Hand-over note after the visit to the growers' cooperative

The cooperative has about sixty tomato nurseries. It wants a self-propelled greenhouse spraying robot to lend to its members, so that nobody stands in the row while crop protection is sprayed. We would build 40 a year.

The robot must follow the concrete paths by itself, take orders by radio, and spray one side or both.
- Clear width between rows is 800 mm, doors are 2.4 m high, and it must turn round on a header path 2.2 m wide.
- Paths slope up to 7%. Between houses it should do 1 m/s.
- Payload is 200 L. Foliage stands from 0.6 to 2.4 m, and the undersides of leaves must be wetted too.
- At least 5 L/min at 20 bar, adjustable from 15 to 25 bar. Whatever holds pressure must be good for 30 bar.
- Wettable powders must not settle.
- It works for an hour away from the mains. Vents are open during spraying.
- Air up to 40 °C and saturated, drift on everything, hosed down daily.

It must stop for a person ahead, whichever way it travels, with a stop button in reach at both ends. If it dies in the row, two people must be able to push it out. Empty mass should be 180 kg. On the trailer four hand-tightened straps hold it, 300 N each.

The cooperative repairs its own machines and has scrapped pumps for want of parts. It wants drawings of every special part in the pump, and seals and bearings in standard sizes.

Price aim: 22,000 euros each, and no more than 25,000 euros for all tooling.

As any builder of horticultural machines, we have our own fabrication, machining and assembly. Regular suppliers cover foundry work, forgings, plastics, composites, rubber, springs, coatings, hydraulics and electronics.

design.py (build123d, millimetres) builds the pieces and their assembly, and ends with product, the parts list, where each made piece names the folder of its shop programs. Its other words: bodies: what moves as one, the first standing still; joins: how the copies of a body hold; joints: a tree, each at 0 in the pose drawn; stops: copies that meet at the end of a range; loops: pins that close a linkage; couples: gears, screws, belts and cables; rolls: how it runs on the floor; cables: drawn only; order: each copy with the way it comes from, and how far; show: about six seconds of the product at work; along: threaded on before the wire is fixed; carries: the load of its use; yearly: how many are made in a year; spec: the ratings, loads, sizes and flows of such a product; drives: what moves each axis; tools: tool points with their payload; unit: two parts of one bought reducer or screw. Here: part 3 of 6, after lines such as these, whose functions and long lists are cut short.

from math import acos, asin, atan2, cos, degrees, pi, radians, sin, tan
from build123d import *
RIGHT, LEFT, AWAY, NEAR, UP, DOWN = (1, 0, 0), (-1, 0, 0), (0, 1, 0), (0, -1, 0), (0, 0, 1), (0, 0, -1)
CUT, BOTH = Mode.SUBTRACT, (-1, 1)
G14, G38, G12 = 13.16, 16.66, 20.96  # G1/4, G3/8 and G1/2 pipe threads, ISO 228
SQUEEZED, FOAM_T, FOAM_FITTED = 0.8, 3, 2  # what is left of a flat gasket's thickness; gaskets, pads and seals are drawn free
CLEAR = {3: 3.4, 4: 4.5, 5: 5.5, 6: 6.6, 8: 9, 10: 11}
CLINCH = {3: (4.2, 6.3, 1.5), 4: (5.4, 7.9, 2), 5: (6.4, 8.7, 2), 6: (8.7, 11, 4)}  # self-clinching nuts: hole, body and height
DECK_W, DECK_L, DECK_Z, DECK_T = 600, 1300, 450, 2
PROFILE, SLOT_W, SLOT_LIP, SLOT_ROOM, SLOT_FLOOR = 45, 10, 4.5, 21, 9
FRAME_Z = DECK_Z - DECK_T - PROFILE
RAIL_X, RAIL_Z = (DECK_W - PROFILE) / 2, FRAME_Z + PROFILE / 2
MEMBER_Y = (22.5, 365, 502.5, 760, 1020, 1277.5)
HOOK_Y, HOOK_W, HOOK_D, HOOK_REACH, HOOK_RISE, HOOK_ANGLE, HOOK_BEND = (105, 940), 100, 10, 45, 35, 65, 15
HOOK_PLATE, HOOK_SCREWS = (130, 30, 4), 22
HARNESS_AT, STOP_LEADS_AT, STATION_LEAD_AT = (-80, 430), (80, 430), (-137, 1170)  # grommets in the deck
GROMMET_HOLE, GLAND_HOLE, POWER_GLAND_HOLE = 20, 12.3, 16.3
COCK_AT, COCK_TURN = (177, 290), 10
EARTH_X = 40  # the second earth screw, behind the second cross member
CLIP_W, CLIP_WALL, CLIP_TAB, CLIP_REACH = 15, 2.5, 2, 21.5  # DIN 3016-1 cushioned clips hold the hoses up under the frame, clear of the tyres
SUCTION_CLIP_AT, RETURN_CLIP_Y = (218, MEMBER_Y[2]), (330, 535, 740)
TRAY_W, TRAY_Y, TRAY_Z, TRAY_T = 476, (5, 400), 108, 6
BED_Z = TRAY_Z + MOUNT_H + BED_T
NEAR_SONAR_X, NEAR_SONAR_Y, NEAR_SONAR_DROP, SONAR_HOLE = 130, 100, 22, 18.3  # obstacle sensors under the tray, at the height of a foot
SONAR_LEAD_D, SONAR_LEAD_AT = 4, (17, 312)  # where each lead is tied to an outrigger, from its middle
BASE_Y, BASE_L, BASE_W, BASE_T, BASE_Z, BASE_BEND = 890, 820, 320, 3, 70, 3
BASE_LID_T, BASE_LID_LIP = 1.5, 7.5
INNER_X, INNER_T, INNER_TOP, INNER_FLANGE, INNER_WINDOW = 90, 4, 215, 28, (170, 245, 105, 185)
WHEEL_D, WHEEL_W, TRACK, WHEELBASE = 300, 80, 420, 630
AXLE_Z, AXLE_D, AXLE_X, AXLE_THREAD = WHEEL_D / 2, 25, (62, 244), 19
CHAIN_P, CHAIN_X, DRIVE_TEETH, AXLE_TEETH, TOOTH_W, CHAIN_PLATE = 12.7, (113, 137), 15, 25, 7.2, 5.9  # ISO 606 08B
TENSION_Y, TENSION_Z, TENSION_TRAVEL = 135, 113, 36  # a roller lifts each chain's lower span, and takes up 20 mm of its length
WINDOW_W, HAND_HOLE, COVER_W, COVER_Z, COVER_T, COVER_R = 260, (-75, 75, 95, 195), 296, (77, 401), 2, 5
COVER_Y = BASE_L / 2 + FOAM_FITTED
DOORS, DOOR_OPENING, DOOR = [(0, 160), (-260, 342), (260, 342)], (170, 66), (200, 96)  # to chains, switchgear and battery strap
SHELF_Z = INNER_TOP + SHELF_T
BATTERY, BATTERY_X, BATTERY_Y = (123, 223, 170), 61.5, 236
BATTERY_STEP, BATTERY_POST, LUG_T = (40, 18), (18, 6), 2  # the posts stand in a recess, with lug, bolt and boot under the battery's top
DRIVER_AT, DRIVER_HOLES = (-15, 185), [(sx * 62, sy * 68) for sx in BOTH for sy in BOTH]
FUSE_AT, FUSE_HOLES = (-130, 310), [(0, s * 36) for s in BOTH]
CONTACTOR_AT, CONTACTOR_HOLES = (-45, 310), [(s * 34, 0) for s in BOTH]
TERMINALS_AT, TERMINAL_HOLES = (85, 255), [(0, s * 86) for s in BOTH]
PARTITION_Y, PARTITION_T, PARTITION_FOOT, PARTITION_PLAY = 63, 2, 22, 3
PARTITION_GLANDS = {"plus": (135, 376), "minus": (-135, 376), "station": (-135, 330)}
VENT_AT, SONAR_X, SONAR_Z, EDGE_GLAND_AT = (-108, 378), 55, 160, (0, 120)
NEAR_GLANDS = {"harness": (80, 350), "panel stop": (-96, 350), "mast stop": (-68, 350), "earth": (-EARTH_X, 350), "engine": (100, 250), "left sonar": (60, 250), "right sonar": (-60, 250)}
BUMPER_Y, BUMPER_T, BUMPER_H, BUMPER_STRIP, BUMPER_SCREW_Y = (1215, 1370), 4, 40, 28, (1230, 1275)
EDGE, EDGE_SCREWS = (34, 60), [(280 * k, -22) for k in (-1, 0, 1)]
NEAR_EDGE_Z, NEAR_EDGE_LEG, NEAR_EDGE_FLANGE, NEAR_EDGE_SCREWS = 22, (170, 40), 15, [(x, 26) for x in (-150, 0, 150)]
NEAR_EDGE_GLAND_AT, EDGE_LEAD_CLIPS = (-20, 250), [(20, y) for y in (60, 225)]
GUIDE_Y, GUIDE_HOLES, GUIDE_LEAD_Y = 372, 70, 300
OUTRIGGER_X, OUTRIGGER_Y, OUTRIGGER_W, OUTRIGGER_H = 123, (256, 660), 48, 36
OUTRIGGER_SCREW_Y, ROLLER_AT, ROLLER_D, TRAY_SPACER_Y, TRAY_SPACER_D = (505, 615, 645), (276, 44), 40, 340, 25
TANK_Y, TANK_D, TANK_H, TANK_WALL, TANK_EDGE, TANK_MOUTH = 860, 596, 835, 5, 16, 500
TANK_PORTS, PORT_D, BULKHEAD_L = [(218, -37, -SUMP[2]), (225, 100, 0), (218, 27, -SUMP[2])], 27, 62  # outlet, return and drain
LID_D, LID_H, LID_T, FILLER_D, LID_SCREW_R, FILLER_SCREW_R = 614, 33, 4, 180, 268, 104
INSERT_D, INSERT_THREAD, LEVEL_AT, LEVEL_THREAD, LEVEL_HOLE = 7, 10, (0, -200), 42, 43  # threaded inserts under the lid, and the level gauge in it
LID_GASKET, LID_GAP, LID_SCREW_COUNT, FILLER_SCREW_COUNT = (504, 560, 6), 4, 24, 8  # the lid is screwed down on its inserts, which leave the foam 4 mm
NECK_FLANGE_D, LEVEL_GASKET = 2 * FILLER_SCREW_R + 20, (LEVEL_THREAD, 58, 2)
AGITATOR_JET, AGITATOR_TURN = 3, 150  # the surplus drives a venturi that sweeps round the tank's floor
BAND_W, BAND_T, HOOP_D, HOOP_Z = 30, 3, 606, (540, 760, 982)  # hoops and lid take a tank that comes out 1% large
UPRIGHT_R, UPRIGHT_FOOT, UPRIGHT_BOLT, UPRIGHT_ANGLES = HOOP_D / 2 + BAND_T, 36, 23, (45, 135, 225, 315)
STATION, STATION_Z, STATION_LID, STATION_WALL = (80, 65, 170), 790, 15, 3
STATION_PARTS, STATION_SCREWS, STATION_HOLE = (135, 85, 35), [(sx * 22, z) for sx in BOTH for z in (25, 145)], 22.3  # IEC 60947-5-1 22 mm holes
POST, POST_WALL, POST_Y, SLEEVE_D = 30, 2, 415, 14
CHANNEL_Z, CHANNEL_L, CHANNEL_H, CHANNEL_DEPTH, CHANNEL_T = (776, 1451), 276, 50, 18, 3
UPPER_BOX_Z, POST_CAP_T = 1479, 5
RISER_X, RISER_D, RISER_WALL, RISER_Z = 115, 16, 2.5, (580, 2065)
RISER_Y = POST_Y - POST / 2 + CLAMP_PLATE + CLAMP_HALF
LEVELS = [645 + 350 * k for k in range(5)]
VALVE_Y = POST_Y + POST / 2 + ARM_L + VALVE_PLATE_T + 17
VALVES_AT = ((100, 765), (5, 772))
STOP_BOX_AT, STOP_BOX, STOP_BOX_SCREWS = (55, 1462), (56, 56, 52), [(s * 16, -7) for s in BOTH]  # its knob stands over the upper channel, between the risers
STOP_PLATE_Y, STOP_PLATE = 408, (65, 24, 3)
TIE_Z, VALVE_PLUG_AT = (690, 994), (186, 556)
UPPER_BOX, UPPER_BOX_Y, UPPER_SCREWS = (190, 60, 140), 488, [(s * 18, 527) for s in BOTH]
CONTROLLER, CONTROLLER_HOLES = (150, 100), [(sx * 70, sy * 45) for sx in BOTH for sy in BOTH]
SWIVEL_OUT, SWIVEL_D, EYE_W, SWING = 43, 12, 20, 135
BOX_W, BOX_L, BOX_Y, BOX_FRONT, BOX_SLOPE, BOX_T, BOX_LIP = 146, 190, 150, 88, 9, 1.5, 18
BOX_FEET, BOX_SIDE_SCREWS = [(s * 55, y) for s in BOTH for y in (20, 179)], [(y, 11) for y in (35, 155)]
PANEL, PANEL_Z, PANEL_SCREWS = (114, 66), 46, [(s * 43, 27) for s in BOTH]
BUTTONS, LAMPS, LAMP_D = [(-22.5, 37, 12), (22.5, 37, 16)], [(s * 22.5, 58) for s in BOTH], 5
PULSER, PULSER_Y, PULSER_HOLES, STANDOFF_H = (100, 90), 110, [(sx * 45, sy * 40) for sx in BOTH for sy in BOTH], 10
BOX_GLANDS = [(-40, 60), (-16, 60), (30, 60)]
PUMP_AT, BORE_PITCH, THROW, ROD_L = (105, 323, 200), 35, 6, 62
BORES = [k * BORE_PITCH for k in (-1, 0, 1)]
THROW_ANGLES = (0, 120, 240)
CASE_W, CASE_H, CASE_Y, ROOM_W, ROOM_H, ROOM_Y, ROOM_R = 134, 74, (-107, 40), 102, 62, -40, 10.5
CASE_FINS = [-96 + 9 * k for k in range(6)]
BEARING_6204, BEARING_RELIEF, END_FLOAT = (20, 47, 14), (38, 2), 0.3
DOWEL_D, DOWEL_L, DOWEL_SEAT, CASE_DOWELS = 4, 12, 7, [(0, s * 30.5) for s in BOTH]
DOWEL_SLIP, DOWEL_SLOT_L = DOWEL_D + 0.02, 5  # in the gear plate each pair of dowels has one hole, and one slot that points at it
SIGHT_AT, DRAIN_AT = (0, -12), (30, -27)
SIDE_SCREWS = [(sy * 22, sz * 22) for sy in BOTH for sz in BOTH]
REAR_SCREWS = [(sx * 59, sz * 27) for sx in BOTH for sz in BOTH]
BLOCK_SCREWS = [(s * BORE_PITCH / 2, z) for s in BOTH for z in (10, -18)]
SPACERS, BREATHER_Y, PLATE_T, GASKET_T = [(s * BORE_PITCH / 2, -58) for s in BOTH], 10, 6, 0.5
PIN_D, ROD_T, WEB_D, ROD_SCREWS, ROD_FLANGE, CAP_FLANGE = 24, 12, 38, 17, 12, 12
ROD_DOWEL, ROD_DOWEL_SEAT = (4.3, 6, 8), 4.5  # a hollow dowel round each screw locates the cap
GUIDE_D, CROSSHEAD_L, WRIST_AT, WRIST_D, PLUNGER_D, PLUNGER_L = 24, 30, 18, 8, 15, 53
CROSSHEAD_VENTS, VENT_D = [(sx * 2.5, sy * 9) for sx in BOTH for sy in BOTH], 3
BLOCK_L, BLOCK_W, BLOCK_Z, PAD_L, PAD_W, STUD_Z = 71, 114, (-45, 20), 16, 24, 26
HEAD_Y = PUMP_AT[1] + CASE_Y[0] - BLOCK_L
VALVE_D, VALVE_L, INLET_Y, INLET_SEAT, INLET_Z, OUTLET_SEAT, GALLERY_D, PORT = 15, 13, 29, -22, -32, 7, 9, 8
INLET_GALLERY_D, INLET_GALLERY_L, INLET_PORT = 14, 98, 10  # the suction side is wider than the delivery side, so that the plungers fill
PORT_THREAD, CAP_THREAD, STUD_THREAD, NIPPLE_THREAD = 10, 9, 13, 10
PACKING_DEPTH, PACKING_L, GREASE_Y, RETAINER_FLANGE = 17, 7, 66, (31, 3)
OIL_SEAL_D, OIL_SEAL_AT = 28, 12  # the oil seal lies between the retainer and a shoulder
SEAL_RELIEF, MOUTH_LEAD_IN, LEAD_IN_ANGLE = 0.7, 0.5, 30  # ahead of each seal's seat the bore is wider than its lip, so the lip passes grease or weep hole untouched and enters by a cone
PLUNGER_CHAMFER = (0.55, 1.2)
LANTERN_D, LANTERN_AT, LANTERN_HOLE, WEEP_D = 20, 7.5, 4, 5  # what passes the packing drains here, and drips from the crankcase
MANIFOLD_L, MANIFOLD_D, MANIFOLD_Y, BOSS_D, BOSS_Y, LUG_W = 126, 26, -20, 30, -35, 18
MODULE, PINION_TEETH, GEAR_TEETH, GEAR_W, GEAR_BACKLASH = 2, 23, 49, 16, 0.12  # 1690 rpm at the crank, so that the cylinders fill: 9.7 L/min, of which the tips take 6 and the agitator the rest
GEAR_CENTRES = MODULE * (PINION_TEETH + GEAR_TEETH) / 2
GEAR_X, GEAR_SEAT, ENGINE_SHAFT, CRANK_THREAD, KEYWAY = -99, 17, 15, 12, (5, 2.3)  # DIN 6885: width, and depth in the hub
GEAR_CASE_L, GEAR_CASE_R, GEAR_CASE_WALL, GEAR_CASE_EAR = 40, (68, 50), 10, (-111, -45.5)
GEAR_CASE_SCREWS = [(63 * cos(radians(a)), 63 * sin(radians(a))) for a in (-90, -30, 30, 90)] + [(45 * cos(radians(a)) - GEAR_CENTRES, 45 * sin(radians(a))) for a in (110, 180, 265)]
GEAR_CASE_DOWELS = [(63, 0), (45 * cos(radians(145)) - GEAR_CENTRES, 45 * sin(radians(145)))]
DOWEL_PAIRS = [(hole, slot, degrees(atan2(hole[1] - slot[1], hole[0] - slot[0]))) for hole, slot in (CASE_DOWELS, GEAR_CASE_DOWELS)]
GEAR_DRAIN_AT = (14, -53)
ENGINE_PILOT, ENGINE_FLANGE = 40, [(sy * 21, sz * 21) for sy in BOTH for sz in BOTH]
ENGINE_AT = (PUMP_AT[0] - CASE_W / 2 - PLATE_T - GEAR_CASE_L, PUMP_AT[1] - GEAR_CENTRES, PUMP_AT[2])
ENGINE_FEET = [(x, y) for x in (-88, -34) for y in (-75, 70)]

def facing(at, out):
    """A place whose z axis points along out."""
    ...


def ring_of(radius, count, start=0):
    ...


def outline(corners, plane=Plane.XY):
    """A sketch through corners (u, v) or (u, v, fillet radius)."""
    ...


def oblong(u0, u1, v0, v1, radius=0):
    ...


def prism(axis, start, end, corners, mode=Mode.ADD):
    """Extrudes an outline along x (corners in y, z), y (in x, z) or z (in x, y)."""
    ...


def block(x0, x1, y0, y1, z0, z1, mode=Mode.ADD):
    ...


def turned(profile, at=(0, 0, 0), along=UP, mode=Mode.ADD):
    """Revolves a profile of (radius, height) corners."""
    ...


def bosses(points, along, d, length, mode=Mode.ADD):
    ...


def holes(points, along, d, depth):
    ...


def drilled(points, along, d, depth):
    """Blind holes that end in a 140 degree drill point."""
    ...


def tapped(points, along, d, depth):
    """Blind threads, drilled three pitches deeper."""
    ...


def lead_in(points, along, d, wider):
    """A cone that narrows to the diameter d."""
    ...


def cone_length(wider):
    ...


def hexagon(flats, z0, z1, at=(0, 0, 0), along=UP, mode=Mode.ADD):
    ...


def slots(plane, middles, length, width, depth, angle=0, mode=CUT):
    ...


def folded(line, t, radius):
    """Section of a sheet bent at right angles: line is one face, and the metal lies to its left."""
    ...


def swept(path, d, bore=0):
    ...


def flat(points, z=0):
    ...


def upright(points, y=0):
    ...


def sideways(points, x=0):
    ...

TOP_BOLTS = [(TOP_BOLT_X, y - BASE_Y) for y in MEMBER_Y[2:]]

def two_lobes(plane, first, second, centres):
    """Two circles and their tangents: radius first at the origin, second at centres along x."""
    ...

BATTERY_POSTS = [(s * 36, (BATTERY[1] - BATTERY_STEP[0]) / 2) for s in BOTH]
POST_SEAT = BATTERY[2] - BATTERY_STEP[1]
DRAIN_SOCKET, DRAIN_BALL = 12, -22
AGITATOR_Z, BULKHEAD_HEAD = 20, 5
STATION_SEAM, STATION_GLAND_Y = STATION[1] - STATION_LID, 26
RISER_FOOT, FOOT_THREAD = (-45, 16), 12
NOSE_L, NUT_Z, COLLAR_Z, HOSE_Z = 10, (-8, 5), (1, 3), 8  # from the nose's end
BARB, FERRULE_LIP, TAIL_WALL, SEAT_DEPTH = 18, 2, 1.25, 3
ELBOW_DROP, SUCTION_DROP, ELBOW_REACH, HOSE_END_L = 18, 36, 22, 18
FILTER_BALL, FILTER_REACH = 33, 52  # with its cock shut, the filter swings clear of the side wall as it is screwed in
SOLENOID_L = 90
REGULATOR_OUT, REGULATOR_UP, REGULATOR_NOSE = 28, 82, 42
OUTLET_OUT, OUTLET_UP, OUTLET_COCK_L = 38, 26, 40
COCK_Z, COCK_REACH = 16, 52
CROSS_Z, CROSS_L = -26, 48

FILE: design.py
def hose_path(start, way, end):
    """start and end are the ends of two noses, each with the way that it points; so is a point of the way where a clip holds the hose. Two arcs join each point to the next."""
    (a, u), (b, v) = start, end
    straight = HOSE_Z + BARB + 2
    points = [a + u * straight, *[Vector(p[0] if len(p) == 2 else p) for p in way], b + v * straight]
    ways = [u, *[Vector(given[1]) if len(given) == 2 else ((q - p).normalized() + (r - q).normalized()).normalized() for given, p, q, r in zip(way, points, points[1:], points[2:])], -v]
    with BuildLine() as path:
        Line(a + u * HOSE_Z, points[0])
        for p, q, s, t in zip(points, points[1:], ways, ways[1:]):
            if (q - p).normalized() == s == t:
                Line(p, q)
                continue
            lean, apart = (q - p).dot(s + t), 2 * (1 - s.dot(t))
            arm = (q - p).length ** 2 / (lean + (lean ** 2 + apart * (q - p).length ** 2) ** 0.5)
            joint = (p + q + (s - t) * arm) / 2
            TangentArc(p, joint, tangent=s)
            TangentArc(joint, q, tangent=-t, tangent_from_first=False)
        Line(points[-1], b + v * HOSE_Z)
    return path.wire()


def make_hose(d, bore, start, way, end):
    path = hose_path(start, way, end)
    with BuildPart() as hose:
        swept(path, d, bore)
    return hose.part


# ---------------------------------------------------------------- boxes

BOX_INSIDE = BOX_W / 2 - BOX_T
BOX_REAR = round(BOX_FRONT + BOX_L * tan(radians(BOX_SLOPE))) - 1


def panel_holes(y, depth):
    holes(upright(PANEL_SCREWS, y), AWAY, CLEAR[5], depth)
    holes(upright(LAMPS, y), AWAY, LAMP_D + 0.2, depth)
    for x, z, d in BUTTONS:
        holes([(x, y, z)], AWAY, d + 0.2, depth)


def make_box_chassis():
    t, w = BOX_T, BOX_INSIDE - 2 * BOX_T - 1
    with BuildPart() as chassis:
        prism("x", -w, w, folded([(0, BOX_FRONT), (0, 0), (BOX_L, 0), (BOX_L, BOX_REAR)], t, t))
        for y, high in ((0, BOX_FRONT), (BOX_L - t, BOX_REAR)):
            prism("y", y, y + t, oblong(0.5 - BOX_INSIDE, BOX_INSIDE - 0.5, 6, high, 2))
        prism("y", 24, BOX_L - 24, folded([(-BOX_INSIDE, BOX_LIP), (-BOX_INSIDE, 0), (BOX_INSIDE, 0), (BOX_INSIDE, BOX_LIP)], t, t))
        holes(flat(BOX_FEET), UP, CLEAR[4], t)
        holes([(x, PULSER_Y + y, 0) for x, y in PULSER_HOLES], UP, 4.2, t)
        holes(sideways(BOX_SIDE_SCREWS, -BOX_INSIDE), RIGHT, CLINCH[3][0], 2 * BOX_INSIDE)
        holes(upright(BOX_GLANDS, BOX_L), NEAR, GLAND_HOLE, t)
        panel_holes(0, t)
    return chassis.part


def make_box_cover():
    t, w, bend = BOX_T, BOX_W / 2, 2 * BOX_T
    roof = Plane((0, 0, BOX_FRONT + 2.2), x_dir=RIGHT, z_dir=(0, -cos(radians(BOX_SLOPE)), -sin(radians(BOX_SLOPE)))).offset(3)
    length = BOX_L / cos(radians(BOX_SLOPE)) + 5
    near, far = [roof.from_local_coords((0, -bend - 1, -along)) for along in (0, length)]
    with BuildPart() as cover:
        extrude(outline(folded([(w, -bend - 1), (w, 0), (-w, 0), (-w, -bend - 1)], t, t), roof), length, dir=-roof.z_dir)
        for x in (-w, w - t):
            prism("x", x, x + t, [(near.Y, near.Z), (near.Y, 1, 2), (far.Y, 1, 2), (far.Y, far.Z)])
        holes(sideways(BOX_SIDE_SCREWS, -w), RIGHT, CLEAR[3], BOX_W)
    return cover.part


def make_box_panel():
    with BuildPart() as panel:
        prism("y", -BOX_T, 0, oblong(-PANEL[0] / 2, PANEL[0] / 2, PANEL_Z - PANEL[1] / 2, PANEL_Z + PANEL[1] / 2, 4))
        panel_holes(-BOX_T, BOX_T)
    return panel.part


def make_board(size, mounting):
    with BuildPart() as board:
        block(-size[0] / 2, size[0] / 2, -size[1] / 2, size[1] / 2, 0, 1.6)
        holes(flat(mounting), UP, 3.2, 1.6)
    return board.part


def make_pulse_board():
    return make_board(PULSER, PULSER_HOLES)


def make_controller_board():
    return make_board(CONTROLLER, CONTROLLER_HOLES)


UPPER_LID, BOARD_SEAT = 15, 50
UPPER_GLANDS = {"harness": (-72, 25), "right valve": (-46, 25), "level": (42, 25), "left valve": (58, 44), "pulse": (72, 25)}
UPPER_CORNERS = [(sx * 87, UPPER_BOX[2] / 2 + sz * 62) for sx in BOTH for sz in BOTH]
BOARD_SCREWS = [(x, UPPER_BOX[2] / 2 + z) for x, z in CONTROLLER_HOLES]


def make_upper_box():
    w, deep, h = UPPER_BOX
    with BuildPart() as box:
        prism("y", UPPER_LID, deep, oblong(-w / 2, w / 2, 0, h, 6))
        prism("y", UPPER_LID, deep - 3, oblong(3 - w / 2, w / 2 - 3, 3, h - 3, 3), CUT)
        bosses(upright(UPPER_CORNERS, UPPER_LID), AWAY, 12, deep - UPPER_LID - 3)
        bosses(upright(BOARD_SCREWS, BOARD_SEAT), AWAY, 7, deep - BOARD_SEAT - 3)
        holes(upright(UPPER_CORNERS, UPPER_LID), AWAY, 4, 12)
        holes(upright(BOARD_SCREWS, BOARD_SEAT), AWAY, 3, 7)
        holes([(x, y - UPPER_BOX_Y, 0) for x, y in UPPER_SCREWS], UP, CLEAR[5], 3)
        holes(flat(UPPER_GLANDS.values()), UP, 12, 3)
    return box.part


def make_antenna():
    """Stuck under the box's roof, which is z = 0."""
    with BuildPart() as antenna:
        prism("z", -1, 0, oblong(-40, 40, -9, 9, 2))
    return antenna.part


def make_upper_lid():
    w, _, h = UPPER_BOX
    with BuildPart() as lid:
        prism("y", 0, UPPER_LID, oblong(-w / 2, w / 2, 0, h, 6))
        prism("y", 3, UPPER_LID, oblong(3 - w / 2, w / 2 - 3, 3, h - 3, 3), CUT)
        bosses(upright(UPPER_CORNERS, 3), AWAY, 12, UPPER_LID - 3)
        holes(upright(UPPER_CORNERS), AWAY, CLEAR[4], UPPER_LID)
        prism("y", 0, 0.6, oblong(15 - w / 2, w / 2 - 15, 5, h - 5, 3), CUT)  # a sunk field inside the rim
        prism("y", 0, 0.6, oblong(-2, 58, 12, 70, 2))
        slots(Plane.XZ, [(x, 98) for x in (-4, 3, 10, 17, 24, 31, 55)], 22, 3, -0.6, 90, Mode.ADD)
    return lid.part


# ---------------------------------------------------------------- pump

def seal_entry(points, along, d, seat):
    """A wider bore, and a cone that ends where the seal's seat begins."""
    depth = seat - cone_length(SEAL_RELIEF)
    holes(points, along, d + 2 * SEAL_RELIEF, depth)
    lead_in([Vector(p) + Vector(along) * depth for p in points], along, d, SEAL_RELIEF)


def make_plunger():
    """Ground to a cone at each end, which enters the seals' lips."""
    r, (less, length) = PLUNGER_D / 2, PLUNGER_CHAMFER
    with BuildPart() as plunger:
        turned([(2.55, 0), (r - less, 0), (r, length), (r, PLUNGER_L - length), (r - less, PLUNGER_L), (2.55, PLUNGER_L)])
    return plunger.part

def make_crankcase():
    w, h, (front, rear) = CASE_W / 2, CASE_H / 2, CASE_Y
    with BuildPart() as case:
        prism("y", front, rear, oblong(-w, w, -h, h))
        prism("y", ROOM_Y, rear, oblong(-ROOM_W / 2, ROOM_W / 2, -ROOM_H / 2, ROOM_H / 2, ROOM_R), CUT)
        for y in CASE_FINS:
            block(-w, w, y - 2.5, y + 2.5, h - 5, h, CUT)
        holes([(-w, 0, 0)], RIGHT, BEARING_6204[1], CASE_W)
        holes([(x, front, 0) for x in BORES], AWAY, GUIDE_D, ROOM_Y - front)
        holes([(x, front, 0) for x in BORES], AWAY, OIL_SEAL_D, OIL_SEAL_AT + PACKING_L)
        seal_entry([(x, front, 0) for x in BORES], AWAY, OIL_SEAL_D, OIL_SEAL_AT)
        holes([(x, front, 0) for x in BORES], AWAY, *RETAINER_FLANGE)
        lead_in([(x, front, 0) for x in BORES], AWAY, RETAINER_FLANGE[0], MOUTH_LEAD_IN)
        for s in BOTH:
            lead_in([(s * w, 0, 0)], (-s, 0, 0), BEARING_6204[1], MOUTH_LEAD_IN)
        holes([(x, front + LANTERN_AT, -h) for x in BORES], UP, WEEP_D, h)
        tapped(upright(BLOCK_SCREWS, front), AWAY, 6, 12)
        tapped(upright(REAR_SCREWS, rear), NEAR, 5, 11)
        for s in BOTH:
            tapped(sideways(SIDE_SCREWS, s * w), (-s, 0, 0), 5, 11.5)
        drilled(sideways(CASE_DOWELS, -w), RIGHT, DOWEL_D - 0.025, DOWEL_SEAT)
        tapped(flat(SPACERS, -h), UP, 6, 13)
        holes([(0, BREATHER_Y, h)], DOWN, 12, h - ROOM_H / 2)
    return case.part


def make_rear_cover():
    with BuildPart() as cover:
        prism("y", 0, PLATE_T, oblong(-CASE_W / 2, CASE_W / 2, -CASE_H / 2, CASE_H / 2, 2))
        holes(upright(REAR_SCREWS), AWAY, CLEAR[5], PLATE_T)
        holes(upright([SIGHT_AT]), AWAY, 12, PLATE_T)
        holes(upright([DRAIN_AT]), AWAY, 6, PLATE_T)
    return cover.part


def make_rear_gasket():
    with BuildPart() as gasket:
        prism("y", 0, GASKET_T, oblong(-CASE_W / 2, CASE_W / 2, -CASE_H / 2, CASE_H / 2, 2))
        prism("y", 0, GASKET_T, oblong(-ROOM_W / 2, ROOM_W / 2, -ROOM_H / 2, ROOM_H / 2, ROOM_R), CUT)
        holes(upright(REAR_SCREWS), AWAY, CLEAR[5], GASKET_T)
    return gasket.part


def bearing_cover_profile():
    return [(0, 0), (37, 0), (37, PLATE_T - 1), (36, PLATE_T), (0, PLATE_T)]


def make_bearing_cover():
    with BuildPart() as cover:
        turned(bearing_cover_profile())
        holes([(0, 0, 0)], UP, *BEARING_RELIEF)
        holes([(0, 0, 0)], UP, BEARING_6204[1] + 1, END_FLOAT)
        holes(flat(SIDE_SCREWS), UP, CLEAR[5], PLATE_T)
    return cover.part


SHOULDER_Z = CASE_W / 2 - BEARING_6204[2]
GEAR_KEY = 12  # length of the DIN 6885 5 x 5 keys


def crank_profile():
    """Along z; the throws are turned out of the webs afterwards."""
    seat, journal, web, nose = GEAR_SEAT / 2 - 0.01, BEARING_6204[0] / 2 + 0.005, WEB_D / 2, GEAR_X + 0.5
    return [(0, nose), (seat - 0.5, nose), (seat, nose + 0.5), (seat, GEAR_X + GEAR_W), (journal - 0.3, GEAR_X + GEAR_W), (journal, GEAR_X + GEAR_W + 0.8), (journal, -SHOULDER_Z), (13, -SHOULDER_Z), (13, 3 - SHOULDER_Z),
            (web, 3 - SHOULDER_Z), (web, SHOULDER_Z - 3), (13, SHOULDER_Z - 3), (13, SHOULDER_Z), (journal, SHOULDER_Z), (journal, CASE_W / 2 - 0.5), (journal - 0.5, CASE_W / 2), (0, CASE_W / 2)]


THROWS = [(THROW * cos(radians(a)), THROW * sin(radians(a)), z) for a, z in zip(THROW_ANGLES, BORES)]
PIN_L = ROD_T + 0.4


def make_crank():
    with BuildPart() as crank:
        turned(crank_profile())
        holes([(0, 0, z - PIN_L / 2) for z in BORES], UP, WEB_D + 2, PIN_L)
        bosses([(x, y, z - PIN_L / 2) for x, y, z in THROWS], UP, PIN_D - 0.05, PIN_L)
        slots(Plane.YZ.offset(GEAR_SEAT / 2 - 3), [(0, GEAR_X + GEAR_W / 2)], GEAR_KEY, 5, 4, 90)
        tapped([(0, 0, GEAR_X + 0.5)], UP, 6, CRANK_THREAD)
    return crank.part


def make_connecting_rod():
    with BuildPart() as rod:
        with BuildSketch(Plane.XY.offset(-ROD_T / 2)) as blank:
            Circle(PIN_D / 2 + 4)
            with Locations((ROD_L, 0)):
                Circle(WRIST_D)
            Rectangle(ROD_L, 9, align=(Align.MIN, Align.CENTER))
            Rectangle(ROD_FLANGE, 2 * ROD_SCREWS + 10, align=(Align.MIN, Align.CENTER))
            fillet([v for v in blank.vertices() if v.X > 1 and abs(v.Y) < ROD_SCREWS], 3.2)
            Rectangle(40, 60, align=(Align.MAX, Align.CENTER), mode=CUT)
            Circle(PIN_D / 2, mode=CUT)
        extrude(amount=ROD_T)
        holes([(ROD_L, 0, -ROD_T / 2)], UP, WRIST_D + 0.04, ROD_T)
        holes([(0, s * ROD_SCREWS, 0) for s in BOTH], RIGHT, 4, ROD_FLANGE + 1)
        drilled([(0, s * ROD_SCREWS, 0) for s in BOTH], RIGHT, ROD_DOWEL[1] + 0.02, ROD_DOWEL_SEAT)
    return rod.part


def make_rod_cap():
    with BuildPart() as cap:
        with BuildSketch(Plane.XY.offset(-ROD_T / 2)) as blank:
            Circle(PIN_D / 2 + 4)
            Rectangle(CAP_FLANGE, 2 * ROD_SCREWS + 10, align=(Align.MIN, Align.CENTER))
            fillet([v for v in blank.vertices() if v.X > 1 and abs(v.Y) < ROD_SCREWS], 3.2)
            Rectangle(40, 60, align=(Align.MAX, Align.CENTER), mode=CUT)
            Circle(PIN_D / 2, mode=CUT)
        extrude(amount=ROD_T)
        holes([(0, s * ROD_SCREWS, 0) for s in BOTH], RIGHT, CLEAR[4], CAP_FLANGE)
        drilled([(0, s * ROD_SCREWS, 0) for s in BOTH], RIGHT, ROD_DOWEL[1] - 0.025, ROD_DOWEL_SEAT)
    return cap.part


FORK_Z = WRIST_AT - WRIST_D - 1


def crosshead_profile():
    r = GUIDE_D / 2 - 0.025
    return [(0, 0), (r - 0.8, 0), (r, 0.8), (r, CROSSHEAD_L - 0.8), (r - 0.8, CROSSHEAD_L), (0, CROSSHEAD_L)]


def make_crosshead():
    with BuildPart() as crosshead:
        turned(crosshead_profile())
        block(-ROD_T / 2 - 0.2, ROD_T / 2 + 0.2, -GUIDE_D, GUIDE_D, FORK_Z, CROSSHEAD_L, CUT)
        holes([(-GUIDE_D / 2, 0, WRIST_AT)], RIGHT, WRIST_D - 0.025, GUIDE_D)
        holes([(0, 0, 0)], UP, 5, FORK_Z)
        holes(flat(CROSSHEAD_VENTS), UP, VENT_D, FORK_Z)  # air and oil pass here at each stroke
    return crosshead.part


RETAINER_NOSE, GREASE_GROOVE, WEEP_GROOVE = 1.5, 3, 5


def retainer_profile():
    """z = 0 is the face between valve block and crankcase. Each spigot fits the wider bore, and its nose backs a seal."""
    nose, tail, (d, t), front, groove = GUIDE_D / 2 - 0.03, OIL_SEAL_D / 2 - 0.03, RETAINER_FLANGE, PACKING_L - PACKING_DEPTH, GREASE_Y - BLOCK_L
    r, rear, grease, weep = nose + SEAL_RELIEF, tail + SEAL_RELIEF, GREASE_GROOVE / 2, WEEP_GROOVE / 2
    return [(0, front), (nose - 0.3, front), (nose, front + 0.3), (nose, front + RETAINER_NOSE), (r, front + RETAINER_NOSE), (r, groove - grease), (r - 1.5, groove - grease), (r - 1.5, groove + grease), (r, groove + grease), (r, 0),
            (d / 2 - 0.1, 0), (d / 2 - 0.1, t), (rear, t), (rear, LANTERN_AT - weep), (tail - 2, LANTERN_AT - weep), (tail - 2, LANTERN_AT + weep), (tail, LANTERN_AT + weep), (tail, OIL_SEAL_AT - 0.5), (tail - 0.5, OIL_SEAL_AT), (0, OIL_SEAL_AT)]


LANTERN_L = OIL_SEAL_AT - LANTERN_AT + 3


def make_seal_retainer():
    with BuildPart() as retainer:
        turned(retainer_profile())
        holes([(0, 0, -PACKING_DEPTH)], UP, PLUNGER_D + 0.2, 40)
        holes([(0, 0, GREASE_Y - BLOCK_L)], AWAY, 2.5, GUIDE_D)
        holes([(0, 0, OIL_SEAL_AT)], DOWN, LANTERN_D, LANTERN_L)
        for way in (RIGHT, AWAY, LEFT, NEAR):
            holes([(0, 0, LANTERN_AT)], way, LANTERN_HOLE, OIL_SEAL_D)
    return retainer.part


def make_lip_seal(d):
    """U-section seal for the plunger, open toward z = 0; its lips are drawn free."""
    a, b = PLUNGER_D / 2, d / 2
    with BuildPart() as seal:
        turned([(a - 0.35, 0), (a + 1.2, 0), (a + 1.8, 4), (b - 1.8, 4), (b - 1.2, 0), (b + 0.35, 0), (b + 0.35, 1.5), (b, 4), (b, PACKING_L), (a, PACKING_L), (a, 4), (a - 0.35, 1.5)])
    return seal.part


STUDS = [(x, s * STUD_Z) for x in BORES for s in BOTH]
FACE_SEAL = (19, 1.5)  # seat of a 15 x 2 O-ring


def make_valve_block():
    """y = 0 is the face that the manifold bears on."""
    w, (low, high) = BLOCK_W / 2, BLOCK_Z
    with BuildPart() as head:
        block(-w, w, PAD_L, BLOCK_L, low, high)
        slots(Plane.XZ, [(x, 0) for x in BORES], 2 * STUD_Z + PAD_W, PAD_W, -PAD_L, 90, Mode.ADD)
        drilled([(x, BLOCK_L, 0) for x in BORES], NEAR, PLUNGER_D + 1, BLOCK_L - INLET_Y)
        holes([(x, BLOCK_L, 0) for x in BORES], NEAR, GUIDE_D, PACKING_DEPTH)
        seal_entry([(x, BLOCK_L, 0) for x in BORES], NEAR, GUIDE_D, PACKING_DEPTH - PACKING_L)
        lead_in([(x, BLOCK_L, 0) for x in BORES], NEAR, GUIDE_D + 2 * SEAL_RELIEF, MOUTH_LEAD_IN)
        holes([(x, 0, 0) for x in BORES], AWAY, PORT, INLET_Y)
        holes([(x, 0, 0) for x in BORES], AWAY, VALVE_D, OUTLET_SEAT)
        holes([(x, 0, 0) for x in BORES], AWAY, *FACE_SEAL)
        holes([(x, INLET_Y, high) for x in BORES], DOWN, VALVE_D, high - INLET_SEAT)
        holes([(x, INLET_Y, high) for x in BORES], DOWN, 16, CAP_THREAD)
        holes([(x, INLET_Y, high) for x in BORES], DOWN, INLET_PORT, high - INLET_Z)
        drilled([(w, INLET_Y, INLET_Z)], LEFT, INLET_GALLERY_D, INLET_GALLERY_L)
        tapped([(w, INLET_Y, INLET_Z)], LEFT, G38, PORT_THREAD)
        holes([(x, GREASE_Y, high) for x in BORES], DOWN, 6, NIPPLE_THREAD)
        holes(upright(BLOCK_SCREWS, PAD_L), AWAY, CLEAR[6], BLOCK_L)
        holes([(x, 0, STUD_Z) for x in BORES], AWAY, 8, PAD_L)
        tapped([(x, 0, -STUD_Z) for x in BORES], AWAY, 8, STUD_THREAD)
    return head.part


def manifold_body(stock=0):
    """The casting, with that much stock on the faces that are machined."""
    half = MANIFOLD_L / 2 + stock
    with BuildPart() as body:
        turned([(0, -half), (MANIFOLD_D / 2, -half), (MANIFOLD_D / 2, half), (0, half)], (0, MANIFOLD_Y, 0), RIGHT)
        bosses([(x, stock, 0) for x in BORES], NEAR, BOSS_D, 2 * stock - BOSS_Y)
        slots(Plane.XZ.offset(-stock), [(x, 0) for x in BORES], 2 * STUD_Z + LUG_W, LUG_W, stock - MANIFOLD_Y, 90, Mode.ADD)
    return body.part


def make_manifold():
    with BuildPart() as manifold:
        add(manifold_body())
        holes([(x, BOSS_Y, 0) for x in BORES], AWAY, VALVE_D, -BOSS_Y)
        holes([(x, BOSS_Y, 0) for x in BORES], AWAY, 16, CAP_THREAD)
        holes(upright(STUDS), NEAR, CLEAR[8], -MANIFOLD_Y)
        holes([(-MANIFOLD_L / 2, MANIFOLD_Y, 0)], RIGHT, GALLERY_D, MANIFOLD_L)
        for s in BOTH:
            tapped([(s * MANIFOLD_L / 2, MANIFOLD_Y, 0)], (-s, 0, 0), G14, PORT_THREAD)
    return manifold.part


CAP_SEAL, CAP_HEAD, CAP_RECESS, CAP_SOCKET = (16.7, 24, 1.5), 5, (14, 0.8), (8.2, 5.5, 1)
CAP_NOSE = CAP_SEAL[2] + BLOCK_Z[1] - INLET_SEAT - VALVE_L


def valve_cap_profile():
    """M16 x 1; its nose presses a check valve down on the O-ring under its seat, which gives until the head is tight."""
    return [(0, -CAP_NOSE), (3, -CAP_NOSE), (3, -9), (7.3, -9), (8, -8.3), (8, -2), (7.3, -2), (7.3, 0), (10.5, 0), (10.5, CAP_HEAD - 1.5), (9, CAP_HEAD), (0, CAP_HEAD)]


def make_valve_cap():
    """Its socket takes an 8 mm key; the cutter leaves the corners round"""
    flats, depth, corner = CAP_SOCKET
    with BuildPart() as cap:
        turned(valve_cap_profile())
        holes([(0, 0, CAP_HEAD)], DOWN, *CAP_RECESS)
        prism("z", CAP_HEAD - depth, CAP_HEAD, [(x, y, corner) for x, y in ring_of(flats / 2 / cos(radians(30)), 6)], CUT)
    return cap.part


def make_check_valve():
    """Seat, cage, disc and spring as one cartridge, drawn open."""
    with BuildPart() as valve:
        turned([(PORT / 2, 0), (VALVE_D / 2 - 0.02, 0), (VALVE_D / 2 - 0.02, 4), (6, 4), (6, VALVE_L), (0, VALVE_L), (0, 6), (4.5, 6), (4.5, 7), (2, 7), (2, VALVE_L - 1.5), (5, VALVE_L - 1.5), (5, 4), (PORT / 2, 4)])
        with PolarLocations(5.7, 4):
            with Locations((0, 0, 7.5)):
                Box(2.2, 4.5, 7, mode=CUT)
    return valve.part


def make_plug(d, length, flats, top):
    """Grease nipple, breather or sight plug: a thread, a hexagon and a turned top."""
    with BuildPart() as plug:
        bosses([(0, 0, 0)], DOWN, d, length)
        hexagon(flats, 0, 4)
        turned([(0, 4), *top, (0, top[-1][1])])
    return plug.part


def gear_outline(teeth):
    """Involute teeth, 20 degrees, the first on +x."""
    pitch = MODULE * teeth / 2
    base, tip, root = pitch * cos(radians(20)), pitch + MODULE, pitch - 1.25 * MODULE
    involute = lambda r: tan(acos(base / r)) - acos(base / r)
    half = lambda r: (pi * MODULE / 2 - GEAR_BACKLASH) / (2 * pitch) + involute(pitch) - involute(max(r, base))
    start = max(base, root)
    radii = [start + (tip - start) * k / 5 for k in range(6)]
    polar = lambda r, a: (r * cos(a), r * sin(a))
    with BuildSketch() as sketch:
        with BuildLine():
            for a in (2 * pi * k / teeth for k in range(teeth)):
                for s in BOTH:
                    Spline([polar(r, a + s * half(r)) for r in radii])
                    if start > root:
                        Line(polar(root, a + s * half(root)), polar(start, a + s * half(root)))
                ThreePointArc(polar(tip, a - half(tip)), polar(tip, a), polar(tip, a + half(tip)))
                ThreePointArc(polar(root, a + half(root)), polar(root, a + pi / teeth), polar(root, a + 2 * pi / teeth - half(root)))
        make_face()
    return sketch.sketch


def make_spur_gear(teeth, bore):
    with BuildPart() as gear:
        extrude(gear_outline(teeth), GEAR_W, dir=UP)
        holes([(0, 0, 0)], UP, bore, GEAR_W)
        block(0, bore / 2 + KEYWAY[1], -KEYWAY[0] / 2, KEYWAY[0] / 2, 0, GEAR_W, CUT)
    return gear.part


def make_pinion():
    return make_spur_gear(PINION_TEETH, ENGINE_SHAFT)


def make_pump_gear():
    return make_spur_gear(GEAR_TEETH, GEAR_SEAT)


def gear_case_outline(z=0):
    with BuildSketch(Plane.XY.offset(z)) as sketch:
        add(two_lobes(Plane.XY, *GEAR_CASE_R, -GEAR_CENTRES))
        with Locations(GEAR_CASE_EAR):
            Circle(13)
        fillet(sketch.vertices().sort_by_distance((*GEAR_CASE_EAR, 0))[:2], 9)
    return sketch.sketch


def gear_room(z=0):
    return two_lobes(Plane.XY.offset(z), *[r - GEAR_CASE_WALL for r in GEAR_CASE_R], -GEAR_CENTRES)


def make_gear_case():
    """z = 0 bears on the engine; the crank's axis is at the origin."""
    with BuildPart() as case:
        extrude(gear_case_outline(), GEAR_CASE_L, dir=UP)
        extrude(gear_room(PLATE_T), GEAR_CASE_L, dir=UP, mode=CUT)
        holes([(-GEAR_CENTRES, 0, 0)], UP, ENGINE_PILOT, PLATE_T)
        holes([(x - GEAR_CENTRES, y, 0) for x, y in ENGINE_FLANGE], UP, CLEAR[6], PLATE_T)
        tapped(flat([GEAR_CASE_EAR], GEAR_CASE_L), DOWN, 8, 17)
        tapped(flat(GEAR_CASE_SCREWS, GEAR_CASE_L), DOWN, 5, 12)
        drilled(flat(GEAR_CASE_DOWELS, GEAR_CASE_L), DOWN, DOWEL_D - 0.025, DOWEL_SEAT)
    return case.part


def make_gear_plate():
    with BuildPart() as plate:
        extrude(gear_case_outline(), PLATE_T, dir=UP)
        holes([(0, 0, 0)], UP, BEARING_RELIEF[0], PLATE_T)
        holes(flat(SIDE_SCREWS + GEAR_CASE_SCREWS), UP, CLEAR[5], PLATE_T)
        holes(flat([GEAR_CASE_EAR]), UP, CLEAR[8], PLATE_T)
        holes(flat([GEAR_DRAIN_AT]), UP, 6, PLATE_T)
        for hole, slot, angle in DOWEL_PAIRS:  # the dowels set the gears' centres
            holes(flat([hole]), UP, DOWEL_SLIP, PLATE_T)
            slots(Plane.XY, [slot], DOWEL_SLOT_L, DOWEL_SLIP, PLATE_T, angle)
    return plate.part


# ---------------------------------------------------------------- engine; its origin is where the shaft leaves it

ENGINE_BASE = BED_Z - ENGINE_AT[2]
PINION_X = PUMP_AT[0] + GEAR_X - ENGINE_AT[0]
OIL_CAP_AT = (-8, -112, -14)


def make_engine_block():
    with BuildPart() as engine:
        prism("x", -104, -22, [(-106, ENGINE_BASE), (90, ENGINE_BASE), (90, -4, 10), (-98, -4, 6), (-98, -44), (-106, -48)])
        prism("x", -22, 0, [(-88, -62, 14), (88, -62, 14), (88, 40, 30), (20, 66, 20), (-88, 40, 14)])  # side cover
        prism("x", -114, -104, [(-104, -54, 8), (94, -54, 8), (94, 100, 8), (-80, 100), (-80, 138, 5), (-100, 138, 5), (-104, 100)])  # fan back plate
        prism("x", -16, -2, [(-86, 30), (-70, 30), (-70, 122, 6), (-86, 122, 6)])  # tank lug
        for x in (-69, -63):
            block(x - 1.2, x + 1.2, -104, -97, -48, -8)
        for z in (-30, -38):
            block(-104, -22, -101, -97, z - 1.5, z + 1.5)
        block(-28, -25, -101, -97, -38, -8)
        bosses([(-66, -98, -57)], NEAR, 21, 11)  # drain plug on its boss
        hexagon(12, 0, 6, (-66, -109, -57), NEAR)
        prism("x", -104, -100, [(-100, 72), (-108, 78), (-108, 112, 6), (-92, 112), (-92, 100), (-97, 100), (-97, 72)])  # bracket of the air cleaner, and its bolt
        hexagon(8, 0, 5, (-100, -102, 106), RIGHT)
        for y, z in ((-93, 28), (-93, -46)):  # bolts of the side cover, on their ears
            bosses([(-22, y, z)], RIGHT, 13, 22)
            hexagon(8, 0, 4, (0, y, z), RIGHT)
        holes([(x, -98, -13) for x in (-90, -39)], AWAY, 5, 8)  # spare mounting holes
        bosses([OIL_CAP_AT], AWAY, 20, 30)
        bosses([(0, 0, 0)], RIGHT, ENGINE_PILOT - 0.06, 4)
        block(-100, -22, -60, 80, -4, 30)
        holes([(4, 0, 0)], LEFT, ENGINE_SHAFT + 0.06, 118)
        holes([(-88, 0, 0)], RIGHT, 44, 50)
        holes(sideways(ENGINE_FLANGE), LEFT, 6, 14)
        holes(flat(ENGINE_FEET, ENGINE_BASE), UP, 6, 14)
    return engine.part


def make_engine_shaft():
    r, end = ENGINE_SHAFT / 2 - 0.01, PINION_X + GEAR_W - 0.5
    with BuildPart() as shaft:
        turned([(0, -150), (52, -150), (52, -122), (r, -122), (r, -87.9), (21, -87.9), (21, -38.1), (r, -38.1), (r, 5), (10, 5), (10, PINION_X), (r, PINION_X), (r, end), (0, end)])
        slots(Plane.YZ.offset(ENGINE_SHAFT / 2 - 3), [(0, PINION_X + GEAR_W / 2)], GEAR_KEY, 5, 4, 90)
        holes([(0, 0, end)], DOWN, 6, 13)
    return shaft.part


def make_engine_shroud():
    with BuildPart() as shroud:
        prism("x", -104, -22, [(-96, -4), (-96, 100, 10), (88, 100, 10), (88, 30), (-60, 30), (-60, -4)])
        prism("x", -104, -22, [(-94, 1), (-101, 3), (-101, 13), (-94, 20)])  # lower band
        slots(Plane.XZ.offset(97), [(-44, z) for z in (60, 72, 84)], 34, 5, -6)
    return shroud.part


def make_fan_cover():
    with BuildPart() as cover:
        prism("x", -197, -114, [(-106, -60, 26), (94, -60, 26), (94, 70, 6), (-106, 70, 6)])
        prism("y", -106, 94, [(-197, -60, 22), (-114, -60), (-114, 70), (-197, 70, 6)], Mode.INTERSECT)
        prism("y", -106, -104, oblong(-172, -126, -11, 37, 8), CUT)  # seat of the switch
        block(-119, -117, -106, -105, -34, 64, CUT)  # seam
        prism("x", -192, -114, oblong(-68, 68, -56, 66, 30), CUT)
    return cover.part


def make_engine_switch():
    with BuildPart() as switch:
        prism("y", -110, -104, oblong(-169, -129, -8, 34, 6))
        bosses([(-149, -110, 8)], NEAR, 24, 5)
        slots(Plane.XZ.offset(110), [(-149, 17)], 32, 12, 12, 90, Mode.ADD)
    return switch.part


def make_fuel_tank():
    with BuildPart() as tank:
        prism("x", -200, 24, [(-68, 102, 12), (88, 102, 12), (88, 192, 22), (-68, 192, 22)])
        fillet(tank.faces().filter_by(Axis.X).edges(), 8)
        prism("x", -198, -115, [(-102, 70), (88, 70), (88, 110), (-60, 110), (-60, 170), (-102, 170, 14)])  # air cleaner
        block(-104, -22, -60, 70, 100, 103)
        turned([(0, 0), (17, 0), (17, 24), (22, 24), (22, 46, 4), (0, 46)], (-106, 10, 192))  # neck and cap, in the middle of the hatch's open end
    return tank.part


def make_recoil_starter():
    with BuildPart() as starter:
        turned([(0, 0), (62, 0), (62, 12), (52, 27, 6), (0, 27)], (-197, 0, 5), LEFT)
        prism("x", -224, -201, [(-92, -28, 8), (-40, -28), (-40, 60), (-70, 150, 8), (-92, 150, 8)])
        holes(sideways([(y, z + 5) for y, z in ring_of(30, 10)], -224), RIGHT, 10, 4)  # air inlets
    return starter.part


def make_muffler():
    """Its tail pipe blows out to the left, past the tray's edge."""
    with BuildLine() as pipe:
        FilletPolyline((-92, 116, 62), (-205, 140, 62), (-232, 146, 48), radius=30)
    with BuildPart() as muffler:
        prism("x", -100, -6, oblong(88, 140, 34, 96, 14))
        swept(pipe.wire(), 16, 13)
    return muffler.part


def make_oil_cap():
    with BuildPart() as cap:
        turned([(0, 0), (15, 0), (15, 10, 3), (0, 10)], OIL_CAP_AT, NEAR)
    return cap.part


# ---------------------------------------------------------------- places

FLIP, HALF_TURN = Rot(180, 0, 0), Rot(0, 0, 180)
SIDES = [Pos(0, BASE_Y, 0), Pos(0, BASE_Y, 0) * HALF_TURN]  # right and left; also far and near
AXLES = [side * facing((0, s * WHEELBASE / 2, AXLE_Z), RIGHT) for side in SIDES for s in BOTH]
WHEELS = ("right near wheel", "right far wheel", "left far wheel", "left near wheel")
UNITS = [axle * Pos(0, 0, INNER_X) * Rot(0, 180, 0) for axle in AXLES] + [axle * Pos(0, 0, BASE_W / 2) for axle in AXLES]
SPROCKETS = [axle * Pos(0, 0, CHAIN_X[k % 2]) * Rot(0, 180 * (k % 2), 0) for k, axle in enumerate(AXLES)]
GEARMOTORS = [side * Pos(INNER_X, 0, AXLE_Z) for side in SIDES]
DRIVE_SPROCKETS = [side * facing((CHAIN_X[0], 0, AXLE_Z), RIGHT) for side in SIDES]
CHAINS = [side * Plane((x, 0, AXLE_Z), x_dir=(0, s, 0), z_dir=(s, 0, 0)).location for side in SIDES for s, x in zip(BOTH, CHAIN_X)]
TENSIONERS = [side * facing((0, s * TENSION_Y, TENSION_Z), RIGHT) for side in SIDES for s in BOTH]
OUTRIGGERS = [Pos(s * OUTRIGGER_X, 0, BASE_Z) for s in BOTH]
ROLLERS = [facing((s * OUTRIGGER_X, *ROLLER_AT), (s, 0, 0)) for s in BOTH]
KEY_DOWN, KEY_OUT = Plane((0, 0, 0), x_dir=UP, z_dir=NEAR).location, Plane((0, 0, 0), x_dir=UP, z_dir=RIGHT).location
BATTERIES = [Pos(s * BATTERY_X, BASE_Y + BATTERY_Y, SHELF_Z) for s in BOTH]
BATTERY_STOPS = [Pos(0, BASE_Y + BATTERY_Y, SHELF_Z) * turn * Pos(0, BATTERY[1] / 2, 0) for turn in (Pos(), HALF_TURN)]
DRIVER, FUSE, CONTACTOR, TERMINALS = [SIDES[1] * Pos(*at, SHELF_Z) for at in (DRIVER_AT, FUSE_AT, CONTACTOR_AT, TERMINALS_AT)]
BOOTS = [place * Pos(x, y, POST_SEAT) * Rot(0, 0, -90 * s) for place in BATTERIES for s, (x, y) in zip(BOTH, BATTERY_POSTS)]
LUGS = [boot * Pos(0, 0, BATTERY_POST[1]) for boot in BOOTS]
DOOR_PLACES = [side * Pos(BASE_W / 2, y, z) for side in SIDES for y, z in DOORS]
EDGE_GLAND, *SONARS = [SIDES[0] * facing((x, COVER_Y + COVER_T, z), AWAY) for x, z in (EDGE_GLAND_AT, (-SONAR_X, SONAR_Z), (SONAR_X, SONAR_Z))]
BRACKETS = [Pos(s * NEAR_SONAR_X, NEAR_SONAR_Y, TRAY_Z - TRAY_T) for s in BOTH]
SONARS += [place * facing((0, 0, -NEAR_SONAR_DROP), NEAR) for place in BRACKETS]
LEAD_TIES = [place * Pos(0, SONAR_LEAD_AT[1], 0) * turn for place, turn in zip(OUTRIGGERS, (HALF_TURN, Pos()))]
CONTACT_EDGE, NEAR_EDGE = Pos(0, BUMPER_Y[1], BASE_Z + EDGE_SCREWS[0][1]), Pos(0, 0, TRAY_Z + NEAR_EDGE_Z) * HALF_TURN
STATION_BOX = Pos(0, TANK_Y + UPRIGHT_R + BAND_T, STATION_Z)
STOP, KEY, CHARGE = [STATION_BOX * facing((0, STATION[1], z), AWAY) for z in STATION_PARTS]
POWER_GLANDS = {name: (SIDES[0] * facing((x, PARTITION_Y + PARTITION_T, z), AWAY), PARTITION_T) for name, (x, z) in PARTITION_GLANDS.items()}  # each with its wall's thickness
POWER_GLANDS |= {"lid": (Pos(*STATION_LEAD_AT, FRAME_Z), BASE_LID_T), "box": (STATION_BOX * Pos(0, STATION_GLAND_Y, 0) * FLIP, STATION_WALL)}
COVER_GLANDS = {name: SIDES[1] * facing((x, COVER_Y + COVER_T, z), AWAY) for name, (x, z) in NEAR_GLANDS.items()}
FLOOR_GLANDS = [side * Pos(0, GUIDE_LEAD_Y, BASE_Z + BASE_T) for side in SIDES]
VENT, NEAR_EDGE_GLAND = [SIDES[1] * facing((x, COVER_Y + COVER_T, z), AWAY) for x, z in (VENT_AT, NEAR_EDGE_GLAND_AT)]
BEHIND_COVER = Pos(0, 0, -COVER_T) * FLIP

EARTHS = [facing((0, 0, RAIL_Z), NEAR), facing((EARTH_X, MEMBER_Y[1] + PROFILE / 2, RAIL_Z), AWAY)]
SUCTION_CLIP, RETURN_CLIPS = Pos(SUCTION_CLIP_AT[0] + CLIP_REACH, SUCTION_CLIP_AT[1], FRAME_Z), [Pos(RAIL_X, y, FRAME_Z) for y in RETURN_CLIP_Y]
HOOKS = [Pos(s * DECK_W / 2, y, RAIL_Z) * Rot(0, 0, 90 - 90 * s) for s in BOTH for y in HOOK_Y]
HOOK_BOLTS = [hook * facing((0, s * HOOK_SCREWS, 0), RIGHT) for hook in HOOKS for s in BOTH]
TOP_BOLT_PLACES = [side * Pos(x, y, FRAME_Z) * FLIP for side in SIDES for x, y in TOP_BOLTS]
TRAY_CORNERS = [Pos(-TRAY_W / 2, TRAY_Y[0], TRAY_Z), Pos(TRAY_W / 2, TRAY_Y[0], TRAY_Z - TRAY_T) * Rot(0, 180, 0)]
TANK, LID = Pos(0, TANK_Y, DECK_Z), Pos(0, TANK_Y, DECK_Z + TANK_H + LID_GAP)
NECK = LID * Pos(0, 0, LID_T + FOAM_FITTED)
TANK_GASKET = (26, 44, 2)
BULKHEAD_SEAT = SQUEEZED * TANK_GASKET[2]
BULKHEADS = [TANK * Pos(x, y, z + TANK_WALL + BULKHEAD_SEAT) for x, y, z in TANK_PORTS]
FILTER, TANK_ELBOW = [place * Pos(0, 0, -BULKHEAD_L) * Rot(0, 0, turn) * FLIP for place, turn in zip(BULKHEADS, (-90, -50))]
SUCTION_LEVER, AGITATOR = FILTER * facing((FILTER_BALL, -17, ELBOW_DROP), NEAR) * Rot(0, 0, 90), BULKHEADS[1] * Pos(0, 0, BULKHEAD_HEAD) * Rot(0, 0, AGITATOR_TURN)
DRAIN_COCK = BULKHEADS[2] * Pos(0, 0, -BULKHEAD_L)
DRAIN_LEVER, LEVEL_GAUGE = DRAIN_COCK * facing((20, 0, DRAIN_BALL), RIGHT) * Rot(0, 0, 90), LID * Pos(*LEVEL_AT, LID_T + SQUEEZED * LEVEL_GASKET[2])

RISERS = [Pos(-RISER_X, RISER_Y, 0), Pos(RISER_X, RISER_Y, 0) * HALF_TURN]
STUBS = [riser * facing((0, 0, z), NEAR) for riser in RISERS for z in LEVELS]
STEMS = [riser * Pos(0, -SWIVEL_OUT, z) for riser in RISERS for z in LEVELS]
NOZZLES = [f"{side} nozzle {k + 1}" for side in ("left", "right") for k in range(len(LEVELS))]
RISER_ELBOWS = [Pos(s * RISER_X, RISER_Y, RISER_Z[0] + RISER_FOOT[0]) * Rot(0, 0, turn) * FLIP for s, turn in zip(BOTH, (130, 165))]
CLAMPS = [Pos(s * RISER_X, RISER_Y, z) for z in CHANNEL_Z for s in BOTH]
POST_FRONT, POST_BACK = POST_Y - POST / 2, POST_Y + POST / 2
SOLENOIDS = [Pos(x, VALVE_Y, z) * Rot(0, turn, 0) for (x, z), turn in zip(VALVES_AT, (0, -90))]
HOSE_ENDS = [SOLENOIDS[0] * facing((0, 0, s * SOLENOID_L / 2), (0, 0, s)) for s in BOTH]
VALVE_ELBOWS = [SOLENOIDS[1] * Pos(0, 0, -SOLENOID_L / 2) * Rot(0, 180, 0), SOLENOIDS[1] * Pos(0, 0, SOLENOID_L / 2)]
NEAR_STOP, VALVE_PLUG = Pos(STOP_BOX_AT[0], STOP_PLATE_Y + STOP_PLATE[2], STOP_BOX_AT[1]), Pos(*VALVE_PLUG_AT, DECK_Z)
BOX, UPPER = Pos(0, BOX_Y, DECK_Z), Pos(0, UPPER_BOX_Y, UPPER_BOX_Z)
BOX_GLAND_PLACES = [BOX * facing((x, BOX_L, z), AWAY) for x, z in BOX_GLANDS]
BUTTON_PLACES = [BOX * facing((x, -BOX_T, z), NEAR) for x, z, _ in BUTTONS]
COCK, CROSS = Pos(*COCK_AT, DECK_Z) * Rot(0, 0, COCK_TURN), Pos(*COCK_AT, DECK_Z - DECK_T)
GAUGE_ELBOW = CROSS * Pos(15, 0, CROSS_Z) * FLIP

PUMP, CRANK, HEAD, ENGINE = Pos(PUMP_AT), facing(PUMP_AT, RIGHT), Pos(PUMP_AT[0], HEAD_Y, PUMP_AT[2]), Pos(ENGINE_AT)
REAR_COVER = PUMP * Pos(0, CASE_Y[1] + SQUEEZED * GASKET_T, 0)
SIGHT, DRAIN = [REAR_COVER * facing((x, PLATE_T, z), AWAY) for x, z in (SIGHT_AT, DRAIN_AT)]
GEAR_CASE = facing((ENGINE_AT[0], *PUMP_AT[1:]), RIGHT)
DRAINS = [DRAIN, GEAR_CASE * Pos(*GEAR_DRAIN_AT, GEAR_CASE_L + PLATE_T)]
ENGINE_AXIS = facing(ENGINE_AT, RIGHT)
CRANK_PINS = [(CRANK * Pos(throw)).position for throw in THROWS]
WRISTS = [Vector(p.X, p.Y - (ROD_L ** 2 - (p.Z - PUMP_AT[2]) ** 2) ** 0.5, PUMP_AT[2]) for p in CRANK_PINS]
RODS = [Plane(p, x_dir=w - p, z_dir=RIGHT).location for p, w in zip(CRANK_PINS, WRISTS)]
CROSSHEADS = [facing(w - Vector(0, WRIST_AT, 0), AWAY) for w in WRISTS]
GLANDS = [HEAD * facing((x, BLOCK_L, 0), AWAY) for x in BORES]
CAP_SEATS = [HEAD * Pos(x, INLET_Y, BLOCK_Z[1]) for x in BORES] + [HEAD * facing((x, BOSS_Y, 0), NEAR) for x in BORES]
REGULATOR, OUTLET = [HEAD * Pos(s * MANIFOLD_L / 2, MANIFOLD_Y, 0) for s in BOTH]
OUTLET_COCK = OUTLET * Pos(OUTLET_OUT, 0, OUTLET_UP)
SUCTION = HEAD * facing((BLOCK_W / 2, INLET_Y, INLET_Z), RIGHT)


def point(place, *local):
    return tuple((place * Pos(*local)).position)


def nose(place, end, along):
    """End and direction of a fitting's nose."""
    at = Vector(point(place, *end))
    return at, Vector(point(place, *(Vector(end) + Vector(along)))) - at


def elbow_nose(place, drop=ELBOW_DROP):
    return nose(place, (ELBOW_REACH, 0, drop), RIGHT)


def clipped(first, last, d):
    """A hose runs straight from its first clip to its last."""
    return [(point(clip, -CLIP_REACH, s * (CLIP_W / 2 + 1), -d / 2 - CLIP_WALL), AWAY) for clip, s in zip((first, last), BOTH)]


# Hoses: outside diameter, bore, first nose, the way, last nose; none is bent under a radius of 60
HOSES = {
    "Suction hose": (19, 13, elbow_nose(SUCTION, SUCTION_DROP), [(200, 318, 208), (204, 400, 330), *clipped(SUCTION_CLIP, SUCTION_CLIP, 19)], nose(FILTER, (FILTER_REACH, 0, ELBOW_DROP), RIGHT)),
    "Return hose": (18, 13, nose(REGULATOR, (REGULATOR_NOSE - REGULATOR_OUT, 0, REGULATOR_UP), RIGHT), [(159, 108, 286), (212, 100, 295), (260, 123, 301), (284, 189, 318), (266, 255, 372), *clipped(RETURN_CLIPS[0], RETURN_CLIPS[-1], 18), (274, 850, 381)], elbow_nose(TANK_ELBOW)),
    "Delivery hose": (14, 9, nose(OUTLET_COCK, (0, 0, OUTLET_COCK_L), UP), [(192, 152, 365), (138, 182, 412), (70, 192, 394), (44, 198, 332), (71, 204, 275), (130, 211, 263), (182, 219, 305), (178, 230, 378), (116, 229, 407), (61, 224, 365), (71, 231, 294), (123, 254, 269), (170, 280, 299)], nose(CROSS, (0, 0, -CROSS_L), DOWN)),
    "Left feed hose": (17, 9, nose(COCK, (0, -COCK_REACH, COCK_Z), NEAR), [(168, 135, 461), (102, 76, 460), (11, 56, 460), (-79, 95, 460), (-145, 187, 460), (-170, 320, 460), (-152, 450, 461), (-92, 526, 465), (-10, 540, 478), (50, 526, 535), (67, 503, 630)], elbow_nose(VALVE_ELBOWS[0])),
    "Right feed hose": (17, 9, nose(COCK, (0, COCK_REACH, COCK_Z), AWAY), [(149, 407, 462), (112, 480, 474), (94, 508, 540), (98, 503, 620)], nose(HOSE_ENDS[0], (0, 0, HOSE_END_L), UP)),
    "Left riser hose": (16, 9, elbow_nose(VALVE_ELBOWS[1]), [(-75, 502, 887), (-128, 508, 911), (-181, 513, 882), (-194, 514, 770), (-192, 509, 639), (-180, 497, 543)], elbow_nose(RISER_ELBOWS[0])),
    "Right riser hose": (16, 9, nose(HOSE_ENDS[1], (0, 0, HOSE_END_L), UP), [(88, 498, 920), (46, 495, 982), (-24, 492, 998), (-116, 489, 964), (-188, 486, 875), (-214, 483, 770), (-192, 479, 667), (-122, 472, 608), (-50, 465, 570), (15, 450, 530)], elbow_nose(RISER_ELBOWS[1])),
}
FERRULES = {"Suction ferrule": ["Suction hose"], "Return ferrule": ["Return hose"], "Delivery ferrule": ["Delivery hose"], "Feed ferrule": ["Left feed hose", "Right feed hose"], "Riser ferrule": ["Left riser hose", "Right riser hose"]}
END_PIECES = {9: ("Hose tail", "Union nut"), 13: ("Wide hose tail", "Wide union nut")}
HAND_NUTS = {("Return hose", 0): "Wing nut", ("Left feed hose", 0): "Hand nut", ("Right feed hose", 0): "Hand nut"}
# Tail, nut and ferrule at the first and the last end of each hose
ENDS = {(hose, k): (END_PIECES[HOSES[hose][1]][0], HAND_NUTS.get((hose, k), END_PIECES[HOSES[hose][1]][1]), ferrule) for ferrule, hoses in FERRULES.items() for hose in hoses for k in (0, 1)}


def ends_with(name):
    return [end for end, names in ENDS.items() if name in names]


def on_noses(name):
    noses = [HOSES[hose][2::2][k] for hose, k in ends_with(name)]
    return [Plane(at, x_dir=RIGHT if abs(way.Z) > 0.9 else way.cross(Vector(UP)), z_dir=way).location for at, way in noses]
